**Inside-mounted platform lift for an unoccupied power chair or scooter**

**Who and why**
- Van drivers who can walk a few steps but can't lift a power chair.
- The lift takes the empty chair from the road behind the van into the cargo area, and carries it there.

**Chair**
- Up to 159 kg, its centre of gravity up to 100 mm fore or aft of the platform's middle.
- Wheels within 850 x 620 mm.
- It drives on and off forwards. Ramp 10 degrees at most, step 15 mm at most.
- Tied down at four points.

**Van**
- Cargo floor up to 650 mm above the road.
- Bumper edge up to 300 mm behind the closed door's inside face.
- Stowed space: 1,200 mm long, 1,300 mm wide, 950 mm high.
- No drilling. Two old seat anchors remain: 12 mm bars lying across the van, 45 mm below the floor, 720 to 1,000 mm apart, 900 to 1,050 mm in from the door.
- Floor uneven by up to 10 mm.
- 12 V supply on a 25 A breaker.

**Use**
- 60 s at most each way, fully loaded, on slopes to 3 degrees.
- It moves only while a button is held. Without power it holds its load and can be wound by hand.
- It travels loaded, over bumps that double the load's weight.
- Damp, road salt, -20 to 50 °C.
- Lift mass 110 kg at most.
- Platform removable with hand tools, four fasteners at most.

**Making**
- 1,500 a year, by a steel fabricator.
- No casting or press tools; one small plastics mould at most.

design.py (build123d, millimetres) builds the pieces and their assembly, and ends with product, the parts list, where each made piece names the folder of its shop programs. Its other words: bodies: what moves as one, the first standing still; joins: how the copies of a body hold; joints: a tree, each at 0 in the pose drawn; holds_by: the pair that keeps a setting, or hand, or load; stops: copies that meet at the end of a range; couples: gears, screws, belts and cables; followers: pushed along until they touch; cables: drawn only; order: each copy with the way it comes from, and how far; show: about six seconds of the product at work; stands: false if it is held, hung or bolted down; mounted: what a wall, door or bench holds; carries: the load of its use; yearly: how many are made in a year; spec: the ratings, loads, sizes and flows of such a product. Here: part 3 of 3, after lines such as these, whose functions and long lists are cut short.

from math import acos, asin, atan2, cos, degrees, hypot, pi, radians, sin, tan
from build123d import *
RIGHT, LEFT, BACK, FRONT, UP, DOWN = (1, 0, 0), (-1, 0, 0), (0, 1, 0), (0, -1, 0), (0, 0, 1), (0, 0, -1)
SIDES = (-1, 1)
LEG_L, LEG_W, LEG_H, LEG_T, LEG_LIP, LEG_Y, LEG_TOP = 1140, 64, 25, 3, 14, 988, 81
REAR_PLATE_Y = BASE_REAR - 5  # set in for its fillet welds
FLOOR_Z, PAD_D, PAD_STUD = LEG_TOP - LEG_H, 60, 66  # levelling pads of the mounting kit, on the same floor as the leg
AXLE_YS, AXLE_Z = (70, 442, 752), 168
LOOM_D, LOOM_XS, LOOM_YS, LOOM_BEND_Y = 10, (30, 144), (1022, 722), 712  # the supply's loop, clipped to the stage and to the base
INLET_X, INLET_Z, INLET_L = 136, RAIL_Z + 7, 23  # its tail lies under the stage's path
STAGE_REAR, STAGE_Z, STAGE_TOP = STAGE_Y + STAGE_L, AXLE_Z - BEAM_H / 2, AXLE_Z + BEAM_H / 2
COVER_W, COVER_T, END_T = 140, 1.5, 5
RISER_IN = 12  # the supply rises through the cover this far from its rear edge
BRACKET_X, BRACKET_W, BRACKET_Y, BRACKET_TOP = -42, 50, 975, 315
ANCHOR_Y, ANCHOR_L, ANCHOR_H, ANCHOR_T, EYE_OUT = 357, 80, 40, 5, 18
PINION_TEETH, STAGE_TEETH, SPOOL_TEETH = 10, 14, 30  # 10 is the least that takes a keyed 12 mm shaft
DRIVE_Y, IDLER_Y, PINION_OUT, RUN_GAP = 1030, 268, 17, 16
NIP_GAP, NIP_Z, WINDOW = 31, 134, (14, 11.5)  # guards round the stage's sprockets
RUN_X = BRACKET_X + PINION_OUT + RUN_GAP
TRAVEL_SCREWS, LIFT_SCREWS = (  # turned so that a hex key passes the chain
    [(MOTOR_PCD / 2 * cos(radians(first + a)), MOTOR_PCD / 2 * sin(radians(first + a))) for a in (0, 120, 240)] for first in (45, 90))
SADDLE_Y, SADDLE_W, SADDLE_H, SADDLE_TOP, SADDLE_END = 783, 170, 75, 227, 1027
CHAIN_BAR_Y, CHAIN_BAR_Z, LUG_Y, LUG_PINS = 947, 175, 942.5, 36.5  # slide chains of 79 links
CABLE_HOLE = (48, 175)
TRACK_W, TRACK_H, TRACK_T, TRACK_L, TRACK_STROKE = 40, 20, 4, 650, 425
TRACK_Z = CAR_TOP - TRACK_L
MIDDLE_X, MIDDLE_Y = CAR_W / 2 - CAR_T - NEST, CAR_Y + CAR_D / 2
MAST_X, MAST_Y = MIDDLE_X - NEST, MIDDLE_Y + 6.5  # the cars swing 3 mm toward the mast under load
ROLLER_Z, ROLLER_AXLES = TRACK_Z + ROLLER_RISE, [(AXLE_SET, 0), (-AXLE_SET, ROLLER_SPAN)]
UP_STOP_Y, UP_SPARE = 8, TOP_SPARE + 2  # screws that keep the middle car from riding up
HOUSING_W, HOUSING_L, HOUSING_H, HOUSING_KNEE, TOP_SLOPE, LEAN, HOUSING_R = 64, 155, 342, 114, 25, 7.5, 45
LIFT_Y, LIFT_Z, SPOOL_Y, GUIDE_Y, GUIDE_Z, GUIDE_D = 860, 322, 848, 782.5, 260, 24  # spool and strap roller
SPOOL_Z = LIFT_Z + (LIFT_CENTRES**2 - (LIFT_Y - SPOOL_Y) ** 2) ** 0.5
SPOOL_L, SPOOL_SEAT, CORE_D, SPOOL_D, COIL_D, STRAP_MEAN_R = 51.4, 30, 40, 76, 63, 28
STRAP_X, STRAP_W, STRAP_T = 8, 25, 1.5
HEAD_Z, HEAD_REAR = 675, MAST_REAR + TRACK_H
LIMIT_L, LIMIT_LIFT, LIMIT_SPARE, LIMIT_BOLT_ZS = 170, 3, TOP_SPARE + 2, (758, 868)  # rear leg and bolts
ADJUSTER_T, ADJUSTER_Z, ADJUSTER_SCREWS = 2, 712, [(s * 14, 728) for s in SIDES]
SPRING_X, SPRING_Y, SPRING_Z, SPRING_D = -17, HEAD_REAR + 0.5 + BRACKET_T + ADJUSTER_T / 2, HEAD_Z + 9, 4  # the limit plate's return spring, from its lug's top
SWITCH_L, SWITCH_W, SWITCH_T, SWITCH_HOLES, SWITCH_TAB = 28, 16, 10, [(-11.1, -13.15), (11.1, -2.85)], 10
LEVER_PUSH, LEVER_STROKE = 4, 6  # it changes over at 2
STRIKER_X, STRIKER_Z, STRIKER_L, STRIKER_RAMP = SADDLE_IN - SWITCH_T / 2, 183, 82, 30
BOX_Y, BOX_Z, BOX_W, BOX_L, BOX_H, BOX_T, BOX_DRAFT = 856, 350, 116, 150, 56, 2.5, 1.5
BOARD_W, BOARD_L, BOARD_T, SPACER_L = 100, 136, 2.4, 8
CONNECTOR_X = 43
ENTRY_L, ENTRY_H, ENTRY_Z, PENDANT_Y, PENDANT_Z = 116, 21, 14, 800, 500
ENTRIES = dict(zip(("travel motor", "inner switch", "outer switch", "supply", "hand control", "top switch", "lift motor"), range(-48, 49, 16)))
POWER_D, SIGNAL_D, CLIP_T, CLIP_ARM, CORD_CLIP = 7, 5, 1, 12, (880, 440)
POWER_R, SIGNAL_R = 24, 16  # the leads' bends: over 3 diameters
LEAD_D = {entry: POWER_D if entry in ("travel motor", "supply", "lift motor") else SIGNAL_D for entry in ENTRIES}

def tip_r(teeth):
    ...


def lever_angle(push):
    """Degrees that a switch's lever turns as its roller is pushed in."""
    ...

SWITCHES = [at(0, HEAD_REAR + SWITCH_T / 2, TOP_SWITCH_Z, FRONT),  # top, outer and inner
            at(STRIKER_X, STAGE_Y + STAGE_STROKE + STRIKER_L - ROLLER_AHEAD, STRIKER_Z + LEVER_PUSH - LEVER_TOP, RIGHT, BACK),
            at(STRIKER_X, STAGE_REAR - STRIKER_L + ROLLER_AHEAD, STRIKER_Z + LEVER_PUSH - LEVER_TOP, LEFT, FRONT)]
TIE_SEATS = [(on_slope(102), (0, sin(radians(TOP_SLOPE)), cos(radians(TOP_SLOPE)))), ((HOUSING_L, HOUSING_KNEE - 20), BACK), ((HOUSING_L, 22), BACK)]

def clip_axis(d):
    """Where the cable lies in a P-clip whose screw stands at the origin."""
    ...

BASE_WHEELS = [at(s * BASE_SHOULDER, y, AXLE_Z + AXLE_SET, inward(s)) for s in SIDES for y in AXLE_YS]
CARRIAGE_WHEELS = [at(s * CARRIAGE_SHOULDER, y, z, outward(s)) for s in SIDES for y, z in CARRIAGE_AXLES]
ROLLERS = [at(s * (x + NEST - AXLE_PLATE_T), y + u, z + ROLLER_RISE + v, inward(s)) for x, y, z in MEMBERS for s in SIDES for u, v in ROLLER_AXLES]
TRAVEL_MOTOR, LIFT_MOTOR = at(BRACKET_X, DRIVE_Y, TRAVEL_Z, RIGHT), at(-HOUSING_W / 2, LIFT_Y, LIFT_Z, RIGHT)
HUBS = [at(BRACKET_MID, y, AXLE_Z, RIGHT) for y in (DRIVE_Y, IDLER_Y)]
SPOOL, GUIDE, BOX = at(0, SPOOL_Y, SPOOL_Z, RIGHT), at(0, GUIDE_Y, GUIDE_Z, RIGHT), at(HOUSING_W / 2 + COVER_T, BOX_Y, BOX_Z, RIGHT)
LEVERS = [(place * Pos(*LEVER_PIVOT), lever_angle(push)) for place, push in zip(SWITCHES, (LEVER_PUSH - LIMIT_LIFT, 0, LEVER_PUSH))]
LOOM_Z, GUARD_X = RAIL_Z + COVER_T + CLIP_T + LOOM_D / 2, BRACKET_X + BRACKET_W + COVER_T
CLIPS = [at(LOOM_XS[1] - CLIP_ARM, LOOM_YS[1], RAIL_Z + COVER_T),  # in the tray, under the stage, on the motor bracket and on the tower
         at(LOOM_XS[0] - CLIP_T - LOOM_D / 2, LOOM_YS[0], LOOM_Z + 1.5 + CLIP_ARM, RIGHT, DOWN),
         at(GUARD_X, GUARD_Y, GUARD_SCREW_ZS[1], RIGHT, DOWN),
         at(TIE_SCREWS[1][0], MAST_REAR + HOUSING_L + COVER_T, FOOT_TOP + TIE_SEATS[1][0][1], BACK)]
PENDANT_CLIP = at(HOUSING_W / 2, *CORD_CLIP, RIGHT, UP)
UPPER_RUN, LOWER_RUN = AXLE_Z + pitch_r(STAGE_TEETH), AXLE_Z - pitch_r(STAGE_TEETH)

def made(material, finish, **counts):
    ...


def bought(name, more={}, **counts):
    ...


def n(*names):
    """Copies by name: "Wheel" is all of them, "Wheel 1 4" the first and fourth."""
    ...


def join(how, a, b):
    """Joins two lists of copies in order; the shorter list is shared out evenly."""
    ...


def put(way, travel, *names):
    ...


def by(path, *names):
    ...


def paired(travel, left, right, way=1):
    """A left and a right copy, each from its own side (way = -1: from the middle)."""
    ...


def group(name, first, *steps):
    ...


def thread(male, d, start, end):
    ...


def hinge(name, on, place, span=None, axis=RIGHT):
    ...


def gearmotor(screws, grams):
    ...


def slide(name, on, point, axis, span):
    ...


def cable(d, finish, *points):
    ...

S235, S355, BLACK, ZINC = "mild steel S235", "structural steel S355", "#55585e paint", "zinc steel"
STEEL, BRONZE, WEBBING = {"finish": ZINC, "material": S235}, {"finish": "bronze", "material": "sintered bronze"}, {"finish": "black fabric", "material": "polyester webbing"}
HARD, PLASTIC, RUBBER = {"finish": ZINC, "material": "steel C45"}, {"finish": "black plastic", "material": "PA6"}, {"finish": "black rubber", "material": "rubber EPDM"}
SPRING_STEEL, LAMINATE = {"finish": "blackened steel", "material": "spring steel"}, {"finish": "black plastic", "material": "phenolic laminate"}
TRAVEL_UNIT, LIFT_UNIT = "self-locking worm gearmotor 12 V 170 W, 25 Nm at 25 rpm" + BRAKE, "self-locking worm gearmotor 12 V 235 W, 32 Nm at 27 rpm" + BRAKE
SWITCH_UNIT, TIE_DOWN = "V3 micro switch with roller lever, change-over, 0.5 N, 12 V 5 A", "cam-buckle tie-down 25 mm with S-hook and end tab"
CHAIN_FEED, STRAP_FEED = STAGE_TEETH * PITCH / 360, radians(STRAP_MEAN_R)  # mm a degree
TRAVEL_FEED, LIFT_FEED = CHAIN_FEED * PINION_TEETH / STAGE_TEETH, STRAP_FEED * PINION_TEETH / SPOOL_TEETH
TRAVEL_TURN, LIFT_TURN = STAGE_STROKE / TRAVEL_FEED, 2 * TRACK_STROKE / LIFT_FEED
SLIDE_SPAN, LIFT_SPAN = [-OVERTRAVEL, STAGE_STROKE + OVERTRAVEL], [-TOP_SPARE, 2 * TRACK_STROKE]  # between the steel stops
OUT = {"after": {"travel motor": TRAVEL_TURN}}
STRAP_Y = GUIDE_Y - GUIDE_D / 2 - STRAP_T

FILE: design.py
PIECES = {  # screws in tapped holes that have no lock washer go in with thread locker, which isn't drawn
    **made(S235, BLACK, Leg=1, Leg_clamp=2, Hook_clamp=2, Base_rail=2, Rear_plate=1, Cross_bar=2, Flange=2, Sill_foot=2, Lock_arm=2, Cable_tray=1, Chain_anchor=1,
           End_plate=2, Striker=2, Clip_lug=1, Stage_tie=1, Motor_plate=1, Bracket_side=1, Chain_guard=1, Drive_guard=1, Idler_guard=1, Idler_lug=2, Stage_cover=1, Saddle=1, Chain_bar=1, Chain_lug=1,
           Tower_foot=1, Housing_plate=1, Housing_side=1, Housing_tie=3, Chain_cover=1, Track_stop=4, Limit_plate=1, Spring_lug=1, Middle_web=1, Axle_plate=4,
           Lower_car=1, Tilt_lug=2, Tilt_pad=2, Deck=1),
    # tracks, stage channels and lock tongues are bent from the cold-forming grade S355MC
    **made(S355, BLACK, Base_axle=6, Stage_channel=4, Carriage_axle=4, Track=4, Mast_web=1, Mast_head=1, Roller_axle=8, Hanger_bar=2, Lock_pin=2, Lock_tongue=2, Lock_fork=2,
           Front_rail=1, Rear_rail=1, Arm=2, Cross_tube=2, Gusset=2, Upright=2, Hanger_pin=2),
    **made(S235, ZINC, Plate_washer=6, Strap_tab=1, Limit_adjuster=1, Box_floor=1),
    **made(S355, ZINC, Sprocket_hub=2, Stage_sprocket=3, Spool=1, Spool_sprocket=1, Strap_bar=1, J_hook=2, Upright_sleeve=2),
    **made("steel C45", ZINC, Wheel=10, Roller=8),
    **made("acetal (POM)", "white plastic", Strap_roller=1, Thrust_pad=8),
    **made("ABS", "black plastic", Control_box=1),

    **made("FR4", "green plastic", Relay_board=1),
    **bought("ISO4017 M12x70", Leg_bolt=2), **bought("ISO4017 M12x45", Platform_bolt=2), **bought("ISO7089 M12", Platform_washer=2), **bought("ISO4017 M10x35", Tower_bolt=4),
    **bought("ISO4032 M12", Leg_nut=6, Pad_nut=2), **bought("ISO4032 M6", Chain_nut=4), **bought("ISO7089 M6", Motor_washer=6),
    **bought("swivel levelling pad 60 dia, M12 x 66, 10 kN", {**STEEL, "threads": [thread(True, 12, (0, 0, 19 + PAD_STUD), (0, 0, 19))]}, Levelling_pad=2),
    **bought("ISO7040 M10", Hook_nut=2, Tower_nut=4, Tiedown_nut=4), **bought("ISO7040 M8", Sprocket_nut=2), **bought("ISO7380 M10x20", Tiedown_screw=4),
    **bought("ISO7380 M6x12", Wheel_screw=6, Anchor_screw=2, End_screw=2, Motor_screw=6, Strap_bar_screw=2),
    **bought("ISO7380 M4x6", Cover_screw=4, Guard_screw=1, Housing_screw=5, Adjuster_screw=2), **bought("ISO7380 M5x10", Tab_screw=1), **bought("ISO7380 M4x8", Box_screw=2, Clip_screw=5),
    **bought("ISO7045 M3x14", Switch_screw=6), **bought("ISO7045 M3x6", Board_screw=4), **bought("ISO4026 M5x5", Set_screw=2),
    **bought("ISO4026 M10x20", Tilt_screw=2), **bought("ISO4035 M10", Tilt_nut=2),
    **bought("ISO4762 M4x12", Up_stop=2), **bought("parallel key 4 x 4 x 18", HARD, Key=2),
    **bought("phenolic laminate wear strip 22 x 2", LAMINATE, Wear_strip=2),
    **bought("serrated lock washer DIN 6798 J 4.3", SPRING_STEEL, Lock_washer=12), **bought("serrated lock washer DIN 6798 J 6.4", SPRING_STEEL, Bar_lock_washer=2),
    **bought("steel spacer sleeve 4.3 x 6 x 2.5", STEEL, Box_sleeve=2), **bought("shim ring DIN 988 5 x 10, pack to suit", STEEL, Thrust_shim=8),
    **bought("DIN6799 8", E_clip=2), **bought("large washer 6.4 x 22 x 2", STEEL, Wheel_washer=6), **bought("grooved clevis pin 10 x 70", HARD, Clevis_pin=2),
    **bought("sintered bronze bush 16 x 20 x 16", BRONZE, Bush=18), **bought("flanged sintered bronze bush 10 x 14 x 12", BRONZE, Flanged_bush=6),
    **bought("shoulder bolt 10 x 50, M8", {**HARD, "threads": [thread(True, 8, (0, 0, -BRACKET_W), (0, 0, -BRACKET_W - 13))]}, Sprocket_bolt=2),
    **bought("shoulder screw 5 x 5, M4", {**HARD, "threads": [thread(True, 4, (0, 0, -5), (0, 0, -11))]}, Limit_bolt=2),
    **bought("chain tension bolt M6 for ANSI 35", {**STEEL, "threads": [thread(True, 6, (0, 0, 0), (0, 0, -46))]}, Chain_bolt=2),
    **bought("hexagon spacer M3 x 8, male and female", {**STEEL, "threads": [thread(True, 3, (0, 0, 0), (0, 0, -5)), thread(False, 3, (0, 0, SPACER_L), (0, 0, 2))]}, Board_spacer=4),
    **bought("sprocket 35B10, bore 12 with keyway", {"finish": "blackened steel", "material": "steel C45", "threads": [thread(False, 5, (12.5, 0, 11), (7.8, 0, 11))]}, Pinion=2),
    **bought("roller chain ANSI 35, 34 links", HARD, Travel_chain=1), **bought("roller chain ANSI 35, 52 links", HARD, Lift_chain=1),
    **bought(TRAVEL_UNIT, gearmotor(TRAVEL_SCREWS, 3800), Travel_motor=1), **bought(TRAVEL_UNIT, HARD, Travel_shaft=1),
    **bought(LIFT_UNIT, gearmotor(LIFT_SCREWS, 4400), Lift_motor=1), **bought(LIFT_UNIT, HARD, Lift_shaft=1),
    # coil, loop and the cable between them are one lifting strap
    **bought("webbing tape 25 mm, 15 kN, pierced end", WEBBING, Strap_coil=1), **bought("webbing tape 25 mm, 15 kN, sewn loop", WEBBING, Strap_loop=1),
    **bought(SWITCH_UNIT, PLASTIC, Limit_switch=3, Switch_lever=3), **bought("P-clip 10", STEEL, Cable_clip=4), **bought("P-clip 5", STEEL, Cord_clip=1),
    **bought("cable entry strip, 7 holes", RUBBER, Cable_entry=1), **bought("grommet 11 x 16 x 6", RUBBER, Grommet=1), **bought("grommet 10 x 14 x 1.5", RUBBER, Cover_grommet=1),
    # the vehicle's harness, with its breaker at the battery, plugs into the inlet and isn't drawn
    **bought("two-button pendant switch 12 V with key lock and 60 N magnet", {**PLASTIC, "grams": 140}, Hand_control=1), **bought("snap-in two-pole power socket 12 V 30 A", PLASTIC, Power_inlet=1),
    **bought("snap-in thermal breaker 12 V 16 A, push to reset", {**PLASTIC, "grams": 20}, Motor_breaker=1),
    # each tie-down is one unit, drawn stiff and stowed, with its cam in one with the buckle
    **bought(TIE_DOWN, STEEL, Tiedown_tab=4, Tiedown_buckle=4, Tiedown_hook=4), **bought(TIE_DOWN, WEBBING, Tiedown_webbing=4),
}

WELDS = [  # MIG fillets, flare and butt seams; plug welds at the roller axles
    ("Base axle", "Base rail"), ("Rear plate", "Base rail"), ("Cross bar 1", "Base rail"), ("Cross bar 2", "Base rail"), ("Flange", "Base rail"),
    ("Sill foot", "Base rail"), ("Lock arm", "Base rail"), ("Lock arm", "Flange"), ("Lock pin", "Lock arm"), ("Lock tongue", "Base rail"), ("Cable tray", "Base rail 2"),
    ("Striker", "End plate"), ("Clip lug", "End plate 2"), ("Lock fork", "Arm"),
    ("Stage channel 1 2", "Stage channel 3 4"), ("End plate 2", "Stage channel 1 2"), ("Stage tie", "Stage channel 1 2"), ("Motor plate", "End plate 2"),
    ("Bracket side", "End plate 2"), ("Bracket side", "Motor plate"), ("Idler lug", "End plate 1"), ("Idler guard", "Idler lug"),
    ("Drive guard", "Motor plate"), ("Drive guard", "Bracket side"), ("Stage sprocket", "Sprocket hub 1 1 2"),
    ("Carriage axle", "Saddle"), ("Chain bar", "Saddle"), ("Chain lug", "Chain bar"), ("Spool sprocket", "Spool"),
    ("Housing plate", "Tower foot"), ("Housing side", "Tower foot"), ("Housing plate", "Track 1"), ("Housing side", "Track 2"), ("Housing tie", "Housing plate"), ("Housing tie", "Housing side"),
    ("Mast web", "Track 1 2"), ("Mast head", "Mast web"), ("Spring lug", "Mast head"), ("Track stop", "Track"), ("Middle web", "Track 3 4"), ("Roller axle", "Axle plate"), ("Axle plate 1 2", "Track 3 4"),
    ("Axle plate 3 4", "Lower car"), ("Hanger bar", "Lower car"), ("Tilt lug", "Hanger bar"),
    ("Front rail", "Deck"), ("Rear rail", "Deck"), ("Arm", "Deck"), ("Arm", "Front rail"), ("Cross tube", "Arm"), ("Cross tube", "Rear rail"),
    ("Gusset", "Arm"), ("Gusset", "Cross tube"), ("Upright", "Cross tube"), ("Tilt pad", "Upright"), ("Hanger pin", "Upright")]

ORDER = [
    group("base", "Cross bar", put(UP, 100, "Base rail"), put(BACK, 30, "Rear plate"), put(DOWN, 20, "Sill foot"), put(UP, 90, "Cable tray"),
          *paired(60, "Flange 1", "Flange 2"), *paired(80, "Base axle 1 2 3", "Base axle 4 5 6"),
          *paired(60, "Lock arm 1", "Lock arm 2"), put(FRONT, 30, "Lock pin"), *paired(40, "Lock tongue 1", "Lock tongue 2")),
    {"put": ["@base"]}, put(BACK, 30, "Power inlet"), put(UP, 20, "Wear strip"), put(UP, 90, "Cable clip 1"), put(UP, 90, "Clip screw 1"),
    *[group(f"wheel {i}", f"Wheel {i}", put(way, 30, f"Bush {i}")) for i, way in enumerate([LEFT] * 3 + [RIGHT] * 5 + [LEFT] * 2, 1)],
    *[group(f"roller {i}", f"Roller {i}", put(LEFT, 30, f"Bush {i + 10}")) for i in range(1, 9)],
    put(RIGHT, 40, "@wheel 1", "@wheel 2", "@wheel 3"), put(LEFT, 40, "@wheel 4", "@wheel 5", "@wheel 6"),
    *paired(30, "Wheel washer 1 2 3", "Wheel washer 4 5 6", -1), *paired(30, "Wheel screw 1 2 3", "Wheel screw 4 5 6", -1),

    group("drive sprocket", "Sprocket hub 1", *paired(30, "Stage sprocket 1", "Stage sprocket 2"), *paired(20, "Flanged bush 1", "Flanged bush 2")),
    group("idler", "Sprocket hub 2", put(RIGHT, 30, "Stage sprocket 3"), *paired(20, "Flanged bush 3", "Flanged bush 4")),
    group("travel drive", "Travel motor", put(RIGHT, 60, "Travel shaft"), put(BACK, 10, "Key 1"), put(RIGHT, 30, "Pinion 1"), put(BACK, 15, "Set screw 1")),
    group("motor bracket", "End plate 2", put(FRONT, 100, "Motor plate"), put(RIGHT, 30, "Bracket side"), put(FRONT, 100, "Drive guard"), put(FRONT, 30, "Striker 2", "Clip lug")),
    group("carriage", "Saddle", put(DOWN, 50, "Chain bar"), put(BACK, 150, "Chain lug"), *paired(40, "Carriage axle 1 2", "Carriage axle 3 4", -1), put(DOWN, 90, "Tower bolt"), put(UP, 20, "Grommet"),
          put(LEFT, 30, "@wheel 7", "@wheel 8"), put(RIGHT, 30, "@wheel 9", "@wheel 10"),
          put(LEFT, 30, "Limit switch 2 3", "Switch lever 2 3"), put(LEFT, 30, "Switch screw 3 4 5 6")),
    group("front end", "End plate 1", put(BACK, 120, "Idler lug"), put(DOWN, 70, "Idler guard"), put(BACK, 30, "Striker 1"),
          put(UP, 60, "@idler"), put(RIGHT, 72, "Sprocket bolt 2"), put(LEFT, 20, "Sprocket nut 2")),

    group("spool", "Spool", put(LEFT, 30, "Spool sprocket"), *paired(20, "Flanged bush 5", "Flanged bush 6"),
          put(BACK, 40, "Strap tab"), put(BACK, 30, "Tab screw"), {"put": n("Strap coil"), "in_place": "wound"}),
    group("lift drive", "Lift motor", put(RIGHT, 60, "Lift shaft"), put(BACK, 10, "Key 2"), put(RIGHT, 30, "Pinion 2"), put(BACK, 15, "Set screw 2")),
    *[group(f"axles {i}", f"Axle plate {i}", put(way, 30, f"Roller axle {2 * i - 1} {2 * i}")) for i, way in enumerate([RIGHT, LEFT] * 2, 1)],
    group("middle car", "Track 3 4", put(DOWN, 20, "Track stop 3 4"), put(BACK, 60, "@axles 1", "@axles 2"), put(FRONT, 20, "Middle web"),
          put(RIGHT, 20, "@roller 1", "@roller 2"), put(LEFT, 20, "@roller 3", "@roller 4"),
          *paired(20, "Thrust shim 1 2", "Thrust shim 3 4", -1), *paired(20, "Thrust pad 1 2", "Thrust pad 3 4", -1)),
    group("lower car", "Lower car", put(UP, 260, "@axles 3", "@axles 4"), *paired(20, "Hanger bar 1", "Hanger bar 2"), *paired(20, "Tilt lug 1", "Tilt lug 2"),
          put(RIGHT, 20, "@roller 5", "@roller 6"), put(LEFT, 20, "@roller 7", "@roller 8"),
          *paired(20, "Thrust shim 5 6", "Thrust shim 7 8", -1), *paired(20, "Thrust pad 5 6", "Thrust pad 7 8", -1)),
    group("strap end", "Strap bar", put(RIGHT, 100, "Strap loop")),
    group("top limit", "Limit plate", put(BACK, 20, "Limit adjuster"), put(BACK, 20, "Adjuster screw")),
    group("tower", "Tower foot", put(UP, 30, "Housing plate", "Housing side"), put(BACK, 40, "Housing tie"), put(FRONT, 50, "Track 1 2"), put(DOWN, 20, "Track stop 1 2"),
          put(UP, 650, "Mast web"), put(BACK, 30, "Mast head"), put(BACK, 20, "Spring lug"),
          put((0, 4, -1), 150, "@spool"), by([(0, 4, 0), (0, 170, 40)], "Strap roller"), put(LEFT, 80, "Clevis pin"), put(UP, 15, "E clip"),
          put(LEFT, 60, "@lift drive"), put(RIGHT, 80, "Motor washer 4 5 6"), put(RIGHT, 80, "Motor screw 4 5 6"), {"put": n("Lift chain"), "in_place": "threaded"},
          put((0, 1, 1), 40, "Chain cover"), put(TIE_SEATS[0][1], 20, "Lock washer 6 7"), put(TIE_SEATS[0][1], 20, "Housing screw 1 2"),
          put(BACK, 20, "Lock washer 8 9 10", "Cable clip 4"), put(BACK, 20, "Housing screw 3 4 5", "Clip screw 4"),
          put(UP, 700, "@middle car"), by([(14, 0, 0), (0, 0, 40)], "Up stop 1"), by([(-14, 0, 0), (0, 0, 40)], "Up stop 2"),
          put(UP, 720, "@lower car"), put(DOWN, 50, "@strap end"), put(BACK, 10, "Bar lock washer"), put(BACK, 30, "Strap bar screw"),
          put(BACK, 30, "Limit switch 1", "Switch lever 1"), put(BACK, 20, "Switch screw 1 2"), put(UP, 200, "@top limit"), put(BACK, 20, "Limit bolt")),
    group("platform", "Deck", put(DOWN, 40, "Arm"), put(DOWN, 40, "Lock fork"), put(FRONT, 20, "Front rail"), put(UP, 90, "Rear rail"), put(UP, 60, "Cross tube"), put(BACK, 140, "Gusset"),
          put(UP, 60, "Upright"), put(BACK, 20, "Tilt pad"), *paired(50, "Hanger pin 1", "Hanger pin 2")),

    # the platform is hung on with the slide out of the base, and runs into its locks
    group("slide", "Stage channel 1 2", *paired(40, "Stage channel 3", "Stage channel 4"), put(FRONT, 40, "Stage tie"), put(BACK, 120, "@motor bracket"),
          put(LEFT, 50, "@travel drive"), put(RIGHT, 70, "Motor washer 1 2 3"), put(RIGHT, 70, "Motor screw 1 2 3"),
          {"put": ["@drive sprocket"], "path": [(0, 0, 58), (0, 90, 0)]}, put(RIGHT, 72, "Sprocket bolt 1"), put(LEFT, 20, "Sprocket nut 1"), {"put": n("Travel chain"), "in_place": "threaded"},
          by([(0, 0, 10), (60, 0, 0)], "Chain guard"), put(RIGHT, 20, "Lock washer 1", "Cable clip 3"), put(RIGHT, 20, "Guard screw", "Clip screw 3"), put(RIGHT, 20, "Cable clip 2"), put(RIGHT, 20, "Clip screw 2"),
          put(FRONT, 1100, "@carriage"), put(UP, 100, "@front end"), put(FRONT, 30, "End screw"),
          put(FRONT, 1100, "Stage cover"), put(UP, 40, "Lock washer 2 4", "Cover grommet"), put(UP, 40, "Cover screw 1 3"),
          *[by([(0, 0, 15), (0, 120, 0)], name) for name in ("Lock washer 3 5", "Cover screw 2 4")],
          put(UP, 60, "@tower"), by([(0, 0, 20), (-90, 0, 0)], "Tower nut 1 2"), by([(0, 0, 20), (90, 0, 0)], "Tower nut 3 4"),
          put(RIGHT, 20, "Box floor"), put(RIGHT, 20, "Board spacer"), put(RIGHT, 20, "Relay board"), put(RIGHT, 20, "Board screw"), put(RIGHT, 40, "Cable entry"), put(RIGHT, 60, "Control box"), put(RIGHT, 40, "Motor breaker"),
          put(RIGHT, 20, "Box sleeve"), put(RIGHT, 20, "Lock washer 11 12"), put(RIGHT, 20, "Box screw"), put(RIGHT, 30, "Hand control", "Cord clip"), put(RIGHT, 20, "Clip screw 5"),
          {"put": ["@platform"], "path": [(0, 0, 40), (0, -100, 0)]}, *paired(50, "Upright sleeve 1", "Upright sleeve 2"),
          *paired(20, "Platform washer 1", "Platform washer 2"), *paired(60, "Platform bolt 1", "Platform bolt 2"),
          *[by([(0, 25, 0), (90 * s, 0, 0)], f"Tilt {part} {i}") for part in ("screw", "nut") for i, s in enumerate(SIDES, 1)]),
    put(FRONT, 1100, "@slide"),
    group("anchor", "Chain anchor", put(UP, 60, "Chain nut 3 4"), put(UP, 60, "Chain nut 1 2"), put(FRONT, 50, "Chain bolt 1"), put(BACK, 50, "Chain bolt 2")),
    {"put": ["@anchor"], "path": [(0, 120, 0), (0, 0, -70)]}, put(DOWN, 30, "Anchor screw"),

    group("leg", "Leg", put(UP, 30, "Leg clamp", "Hook clamp"), put(DOWN, 30, "Plate washer 1 2"), put(DOWN, 100, "Leg bolt"), put(UP, 90, "Leg nut 1 2"), put(UP, 60, "Leg nut 3 4"),
          put(UP, 50, "Plate washer 3 4"), put(DOWN, 70, "J hook"), put(UP, 40, "Hook nut")),
    put(DOWN, 60, "@leg"), put(UP, 40, "Plate washer 5 6"), put(UP, 40, "Leg nut 5 6"),
    *[group(f"pad {i}", f"Levelling pad {i}", put(UP, 60, f"Pad nut {i}")) for i in (1, 2)], put(DOWN, 40, "@pad 1", "@pad 2"),

    *[put(UP, 80, *[f"Tiedown {part} {i}" for part in ("tab", "webbing", "buckle", "hook")]) for i in range(1, 5)],
    put(FRONT, 30, "Tiedown screw 1 2"), put(BACK, 30, "Tiedown screw 3 4"), *[by([(0, 16 * way, 0), (40 * s, 0, 0)], f"Tiedown nut {i}") for i, (way, s) in enumerate([(1, -1), (1, 1), (-1, -1), (-1, 1)], 1)],
]


def slide_chain(s, y, sprocket):
    """ANSI 35 chain from the carriage's lug, round a sprocket, to a tension bolt on the base; drawn as a round cable"""
    r, window = tip_r(STAGE_TEETH) + 1, y - s * NIP_GAP
    return cable(7, "blackened steel", ("carriage", (RUN_X, LUG_Y + s * (LUG_PINS / 2 + 5), UPPER_RUN), (0, s, 0)), ("stage", (RUN_X, window, UPPER_RUN), (0, s, 0)),
                 ("stage", (RUN_X, y, AXLE_Z + r), (0, s, 0)), (sprocket, (RUN_X, y + s * r, AXLE_Z), DOWN), ("stage", (RUN_X, y, AXLE_Z - r), (0, -s, 0)),
                 ("stage", (RUN_X, window, LOWER_RUN), (0, -s, 0)), ("base", (RUN_X, ANCHOR_Y + s * (ANCHOR_L / 2 + EYE_OUT + 4), LOWER_RUN), (0, -s, 0)))


def lead(entry, *points):
    """Cable from its connector on the relay board, out through the entry strip; points lie on the carriage unless they name a body."""
    z = BOX_Z + ENTRIES[entry]
    points = [((LEAD_X, BOX_Y + CONNECTOR_X, z), BACK), ((LEAD_X, LEAD_Y, z), BACK), *points]
    return cable(LEAD_D[entry], "black rubber", *[point if len(point) == 3 else ("carriage", *point) for point in points])

def in_clip(clip, d=LOOM_D):
    return tuple((clip * clip_axis(d)).position)


def on_tabs(switch, way):
    """A lead's last points: the push-on receptacles, and the switch's tabs."""
    return [(tuple((switch * Pos(SWITCH_L / 2 + SWITCH_TAB + out, -SWITCH_W / 2)).position), way) for out in (14, 0)]


def service_loop(entry):
    """Three quarters of a turn behind the box, which bring a power lead up into the clip on the tower."""
    (x, y, _), z, r = in_clip(CLIPS[3]), BOX_Z + ENTRIES[entry], POWER_R
    return [((x + 12, y + r, z), (-1, 8, 0)), ((x + 9, y + 2 * r, z - r), DOWN), ((x + 4, y + r, z - 2 * r), (-1, -8, 0)), ((x, y, z - r), UP)]


def under_saddle(side, drop_y):
    """A switch's lead: through one side of the saddle's grommet, across above the stage's cover, and down beside it."""
    x, y, z = GROMMET_X + 1.5 * side, GROMMET_Y + 2 * side, SADDLE_TOP - 4
    return [((x, y, 260), DOWN), ((x, y, z), DOWN), ((x + 13, y - 9, z - SIGNAL_R), (3, -2, 0)), ((STRIKER_X + 0.5, drop_y, 186), DOWN)]


LEAD_X, LEAD_Y = HOUSING_W / 2 + COVER_T + ENTRY_Z, BOX_Y + BOX_W / 2 + 8
GROMMET_X, GROMMET_Y, RISER_Y, LOOM_R = CABLE_HOLE[0], SADDLE_Y + CABLE_HOLE[1], STAGE_REAR - RISER_IN, (LOOM_XS[1] - LOOM_XS[0]) / 2
# between the clips on the tower and on the motor bracket, the supply and the travel motor's lead share one coiled cord, clear above the stage's cover
COILED = [(in_clip(CLIPS[3]), UP), ((29, 960, 372), BACK), ("stage", (29, 987, 335), DOWN), ("stage", in_clip(CLIPS[2]), BACK)]

CABLES = [
    slide_chain(-1, IDLER_Y, "idler"), slide_chain(1, DRIVE_Y, "drive sprocket"),
    cable(6, "black fabric", ("spool", (STRAP_X, SPOOL_Y - COIL_D / 2, SPOOL_Z + 5), (0, -1, -4)), ("carriage", (STRAP_X, STRAP_Y + 1, GUIDE_Z + 4), (0, -1, -4)),
          ("platform", (STRAP_X, STRAP_Y, TRACK_Z + 8), DOWN)),  # free length of the flat lifting strap
    # the limit plate's return spring, a 5 N tension spring; drawn as a round cable without its hooks
    cable(SPRING_D, ZINC, ("limit plate", (SPRING_X, SPRING_Y, ADJUSTER_Z), DOWN), ("carriage", (SPRING_X, SPRING_Y, SPRING_Z), DOWN)),
    # it meets the lift motor's two leads in an angled plug, which isn't drawn
    lead("lift motor", ((LEAD_X - POWER_R, LEAD_Y + POWER_R, 400), LEFT), ((-62, 930, 408), (-2, -1, 0.5)), ((-160, 819, 461), (-1, -3, 1))),
    lead("top switch", ((48, 941, 402), UP), ((40, 880, 535), (0, -2, 1)), ((46, 800, 620), UP), ((54, 795, 676), UP), *on_tabs(SWITCHES[0], LEFT)),
    lead("outer switch", ((50, 956, 304), DOWN), *under_saddle(-1, 916), *on_tabs(SWITCHES[1], FRONT)),
    lead("inner switch", ((57, 956, 290), DOWN), *under_saddle(1, 922), *on_tabs(SWITCHES[2], BACK)),
    # the coiled cords stretch 0.6 and, to the hand control, 2.5 m; drawn without their coils
    lead("hand control", ((62, 944, 400), UP), ((42, 910, 452), FRONT), (in_clip(PENDANT_CLIP, SIGNAL_D), FRONT),
         ((44, PENDANT_Y + SIGNAL_R, PENDANT_Z - 55 - SIGNAL_R), FRONT), ((44, PENDANT_Y, PENDANT_Z - 55), UP)),
    lead("travel motor", *service_loop("travel motor"), *COILED, ("stage", (20, 1051, 282), BACK), ("stage", (20 - POWER_R, 1051 + POWER_R, 280), LEFT), ("stage", (-73, 1061, 290), (-2, -1, 0))),
    # in the tray the supply runs in a stiff 10 mm loom, whose bend follows at half the stage's speed; drawn bare and bent on the stage
    lead("supply", *service_loop("supply"), *COILED, ("stage", (LOOM_XS[0], RISER_Y, 250), DOWN), ("stage", (LOOM_XS[0], RISER_Y, STAGE_TOP), DOWN),
         ("stage", (LOOM_XS[0], RISER_Y, 154), DOWN), ("stage", in_clip(CLIPS[1]), FRONT), ("stage", (LOOM_XS[0], LOOM_BEND_Y, LOOM_Z), FRONT),
         ("stage", (LOOM_XS[0] + LOOM_R, LOOM_BEND_Y - LOOM_R, LOOM_Z), RIGHT), ("stage", (LOOM_XS[1], LOOM_BEND_Y, LOOM_Z), BACK),
         ("base", in_clip(CLIPS[0]), BACK), ("base", (INLET_X, REAR_PLATE_Y - INLET_L, INLET_Z), BACK)),
]

product = {
    "name": "Inside-mounted wheelchair platform lift",
    "yearly": 1500,
    "pieces": PIECES,
    "bodies": {
        "base": n("Base rail"),  # hooks, leg, flanges and levelling pads are set at fitting; drawn fixed
        "stage": n("Stage channel", "End plate", "Stage tie", "End screw", "Motor plate", "Bracket side", "Chain guard", "Guard screw", "Idler lug", "Sprocket bolt", "Sprocket nut",
                   "Drive guard", "Idler guard", "Striker", "Clip lug", "Cable clip 2 3", "Clip screw 2 3", "Cover grommet",
                   "Travel motor", "Motor washer 1 2 3", "Motor screw 1 2 3", "Travel chain", "Stage cover", "Cover screw", "Lock washer 1 2 3 4 5"),
        "travel motor": n("Travel shaft", "Pinion 1", "Key 1", "Set screw 1"),
        "drive sprocket": n("Sprocket hub 1", "Stage sprocket 1 2", "Flanged bush 1 2"),
        "idler": n("Sprocket hub 2", "Stage sprocket 3", "Flanged bush 3 4"),
        "carriage": n("Saddle", "Carriage axle", "Chain bar", "Chain lug", "Grommet", "Tower bolt", "Tower nut", "Limit switch", "Switch screw",
                      "Tower foot", "Housing plate", "Housing side", "Housing tie", "Chain cover", "Housing screw", "Track 1 2", "Track stop 1 2", "Mast web", "Mast head", "Spring lug", "Up stop", "Limit bolt",
                      "Clevis pin", "E clip", "Lift motor", "Motor washer 4 5 6", "Motor screw 4 5 6", "Lift chain", "Cable clip 4", "Cord clip", "Clip screw 4 5",
                      "Box floor", "Board spacer", "Relay board", "Board screw", "Control box", "Motor breaker", "Box sleeve", "Box screw", "Lock washer 6 7 8 9 10 11 12", "Cable entry", "Hand control"),
        "lift motor": n("Lift shaft", "Pinion 2", "Key 2", "Set screw 2"),
        "spool": n("Spool", "Spool sprocket", "Flanged bush 5 6", "Strap coil", "Strap tab", "Tab screw"),
        "middle car": n("Track 3 4", "Track stop 3 4", "Middle web", "Axle plate 1 2", "Roller axle 1 2 3 4", "Thrust shim 1 2 3 4", "Thrust pad 1 2 3 4"),
        # the empty deck is set 0.5 degrees nose-up, and droops onto the wear strips when full; drawn level and as one body
        "platform": n("Lower car", "Axle plate 3 4", "Roller axle 5 6 7 8", "Thrust shim 5 6 7 8", "Thrust pad 5 6 7 8", "Hanger bar", "Strap bar", "Strap loop", "Bar lock washer", "Strap bar screw",
                      "Deck", "Front rail", "Rear rail", "Arm", "Lock fork", "Cross tube", "Gusset", "Upright", "Upright sleeve", "Hanger pin", "Platform bolt",
                      "Platform washer", "Tilt pad", "Tilt lug", "Tilt screw", "Tilt nut",
                      *[f"Tiedown {part}" for part in ("tab", "webbing", "buckle", "hook", "screw", "nut")]),
        **{f"wheel {i}": n(f"Wheel {i}", f"Bush {i}") for i in range(1, 11)},
        **{f"roller {i}": n(f"Roller {i}", f"Bush {i + 10}") for i in range(1, 9)},
        "strap roller": n("Strap roller"), "limit plate": n("Limit plate", "Limit adjuster", "Adjuster screw"),
        "top switch": n("Switch lever 1"), "outer switch": n("Switch lever 2"), "inner switch": n("Switch lever 3"),
    },
    "joins": [*[j for a, b in WELDS for j in join("weld", a, b)],
              *join("press", "Bush 1 2 3 4 5 6 7 8 9 10", "Wheel"), *join("press", "Bush 11 12 13 14 15 16 17 18", "Roller"),
              *join("press", "Flanged bush 1 2 3 4", "Sprocket hub"), *join("press", "Flanged bush 5 6", "Spool"),
              *join("tie", "Strap loop", "Strap bar"),  # a sewn loop that the bar is slid through
              *join("linked", "Strap coil", "Spool"), *join("magnet", "Hand control", "Housing side"),
              *join("snap", "Power inlet", "Rear plate"), *join("snap", "Motor breaker", "Control box"), *join("glue", "Wear strip", "Base rail")],  # elastic polyurethane adhesive on the scuffed coat; its 0.2 mm line isn't drawn
    "joints": [
        slide("stage", "base", (0, AXLE_YS[1], AXLE_Z), FRONT, SLIDE_SPAN),
        slide("carriage", "stage", (0, CHAIN_BAR_Y, AXLE_Z), FRONT, SLIDE_SPAN),
        {**hinge("travel motor", "stage", TRAVEL_MOTOR, [mm / TRAVEL_FEED for mm in SLIDE_SPAN]), "holds_by": n("Travel motor", "Travel shaft")},
        *[hinge(name, "stage", hub, [mm / CHAIN_FEED for mm in SLIDE_SPAN]) for name, hub in zip(("drive sprocket", "idler"), HUBS)],
        {**hinge("lift motor", "carriage", LIFT_MOTOR, [mm / LIFT_FEED for mm in LIFT_SPAN]), "holds_by": n("Lift motor", "Lift shaft"), **OUT},
        hinge("spool", "carriage", SPOOL, [mm / STRAP_FEED for mm in LIFT_SPAN]),
        slide("middle car", "carriage", (0, MAST_Y, ROLLER_Z), DOWN, [-UP_SPARE, TRACK_STROKE]),
        slide("platform", "carriage", (0, MIDDLE_Y, ROLLER_Z), DOWN, LIFT_SPAN),  # it runs in the middle car; measured from the mast
        *[hinge(f"wheel {i}", "base" if i <= 6 else "carriage", place) for i, place in enumerate(BASE_WHEELS + CARRIAGE_WHEELS, 1)],
        *[hinge(f"roller {i}", "middle car" if i <= 4 else "platform", place) for i, place in enumerate(ROLLERS, 1)],
        hinge("strap roller", "carriage", GUIDE),
        slide("limit plate", "carriage", (0, HEAD_REAR, LIMIT_BOLT_ZS[0]), DOWN, [-LIMIT_SPARE, LIMIT_LIFT]),
        *[hinge(f"{name} switch", "carriage", pivot, [-angle, lever_angle(LEVER_STROKE) - angle], axis)
          for name, (pivot, angle), axis in zip(("top", "outer", "inner"), LEVERS, (BACK, LEFT, RIGHT))],
    ],
    "stops": [{"joint": joint, "at": end, "between": n(a, b)} for joint, end, a, b in [
        ("stage", SLIDE_SPAN[0], "Idler lug 1", "Chain anchor"), ("stage", SLIDE_SPAN[1], "Motor plate", "Chain anchor"),
        ("carriage", SLIDE_SPAN[0], "Saddle", "End plate 2"), ("carriage", SLIDE_SPAN[1], "Saddle", "End plate 1"),
        ("middle car", -UP_SPARE, "Roller 4", "Up stop 2"), ("middle car", TRACK_STROKE, "Roller 1", "Track stop 1"),
        ("platform", LIFT_SPAN[0], "Strap bar", "Track stop 1"), ("platform", LIFT_SPAN[1], "Roller 5", "Track stop 3")]],
    "couples": [
        {"follows": "drive sprocket", "drive": "travel motor", "ratio": PINION_TEETH / STAGE_TEETH, "between": n("Stage sprocket 1", "Pinion 1"), "belt": "Travel chain-1"},
        {"follows": "stage", "drive": "drive sprocket", "ratio": CHAIN_FEED, "cable": True},
        {"follows": "carriage", "drive": "drive sprocket", "ratio": CHAIN_FEED, "cable": True},
        {"follows": "idler", "drive": "carriage", "ratio": 1 / CHAIN_FEED, "cable": True},
        {"follows": "spool", "drive": "lift motor", "ratio": PINION_TEETH / SPOOL_TEETH, "between": n("Spool sprocket", "Pinion 2"), "belt": "Lift chain-1"},
        {"follows": "platform", "drive": "spool", "ratio": STRAP_FEED, "cable": True},  # the coil grows from radius 24 to 32; taken at its mean
    ],
    "followers": [
        {"joint": "middle car", "between": n("Track stop 3", "Strap bar"), "toward": 1},  # under load, friction may move either car first, between the same stops
        {"joint": "limit plate", "between": n("Limit plate", "Lower car"), "toward": 1},
        {"joint": "top switch", "between": n("Switch lever 1", "Limit adjuster"), "toward": -1},
        {"joint": "outer switch", "between": n("Switch lever 2", "Striker 1"), "toward": -1},
        {"joint": "inner switch", "between": n("Switch lever 3", "Striker 2"), "toward": -1},
    ],
    "cables": CABLES,
    "order": ORDER,
    "show": [{"move": {"travel motor": TRAVEL_TURN}, "seconds": 1.6}, {"move": {"lift motor": LIFT_TURN}, "seconds": 1.6},
             {"move": {"lift motor": 0}, "seconds": 1.6}, {"move": {"travel motor": 0}, "seconds": 1.6}],
    "carries": [{"on": ["Deck-1"], "newtons": 1560}],
    "spec": {"size": [LEG_L, 1092, None], "grams": 100000, "volts": 12, "watts": 245,
             "work": [{"drive": "lift motor", "by": "motor", "out": "platform", "travel": LIFT_SPAN[1] - LIFT_SPAN[0], "newtons": 1560, "rated": 32000},
                      {"drive": "travel motor", "by": "motor", "out": "carriage", "travel": SLIDE_SPAN[1] - SLIDE_SPAN[0], "newtons": 1150, "rated": 25000}]},
    "stands": False,
    "mounted": n("J hook", "Leg", "Levelling pad"),  # the hooks catch the seat anchors and draw the leg down on the floor, which also bears the pads
}
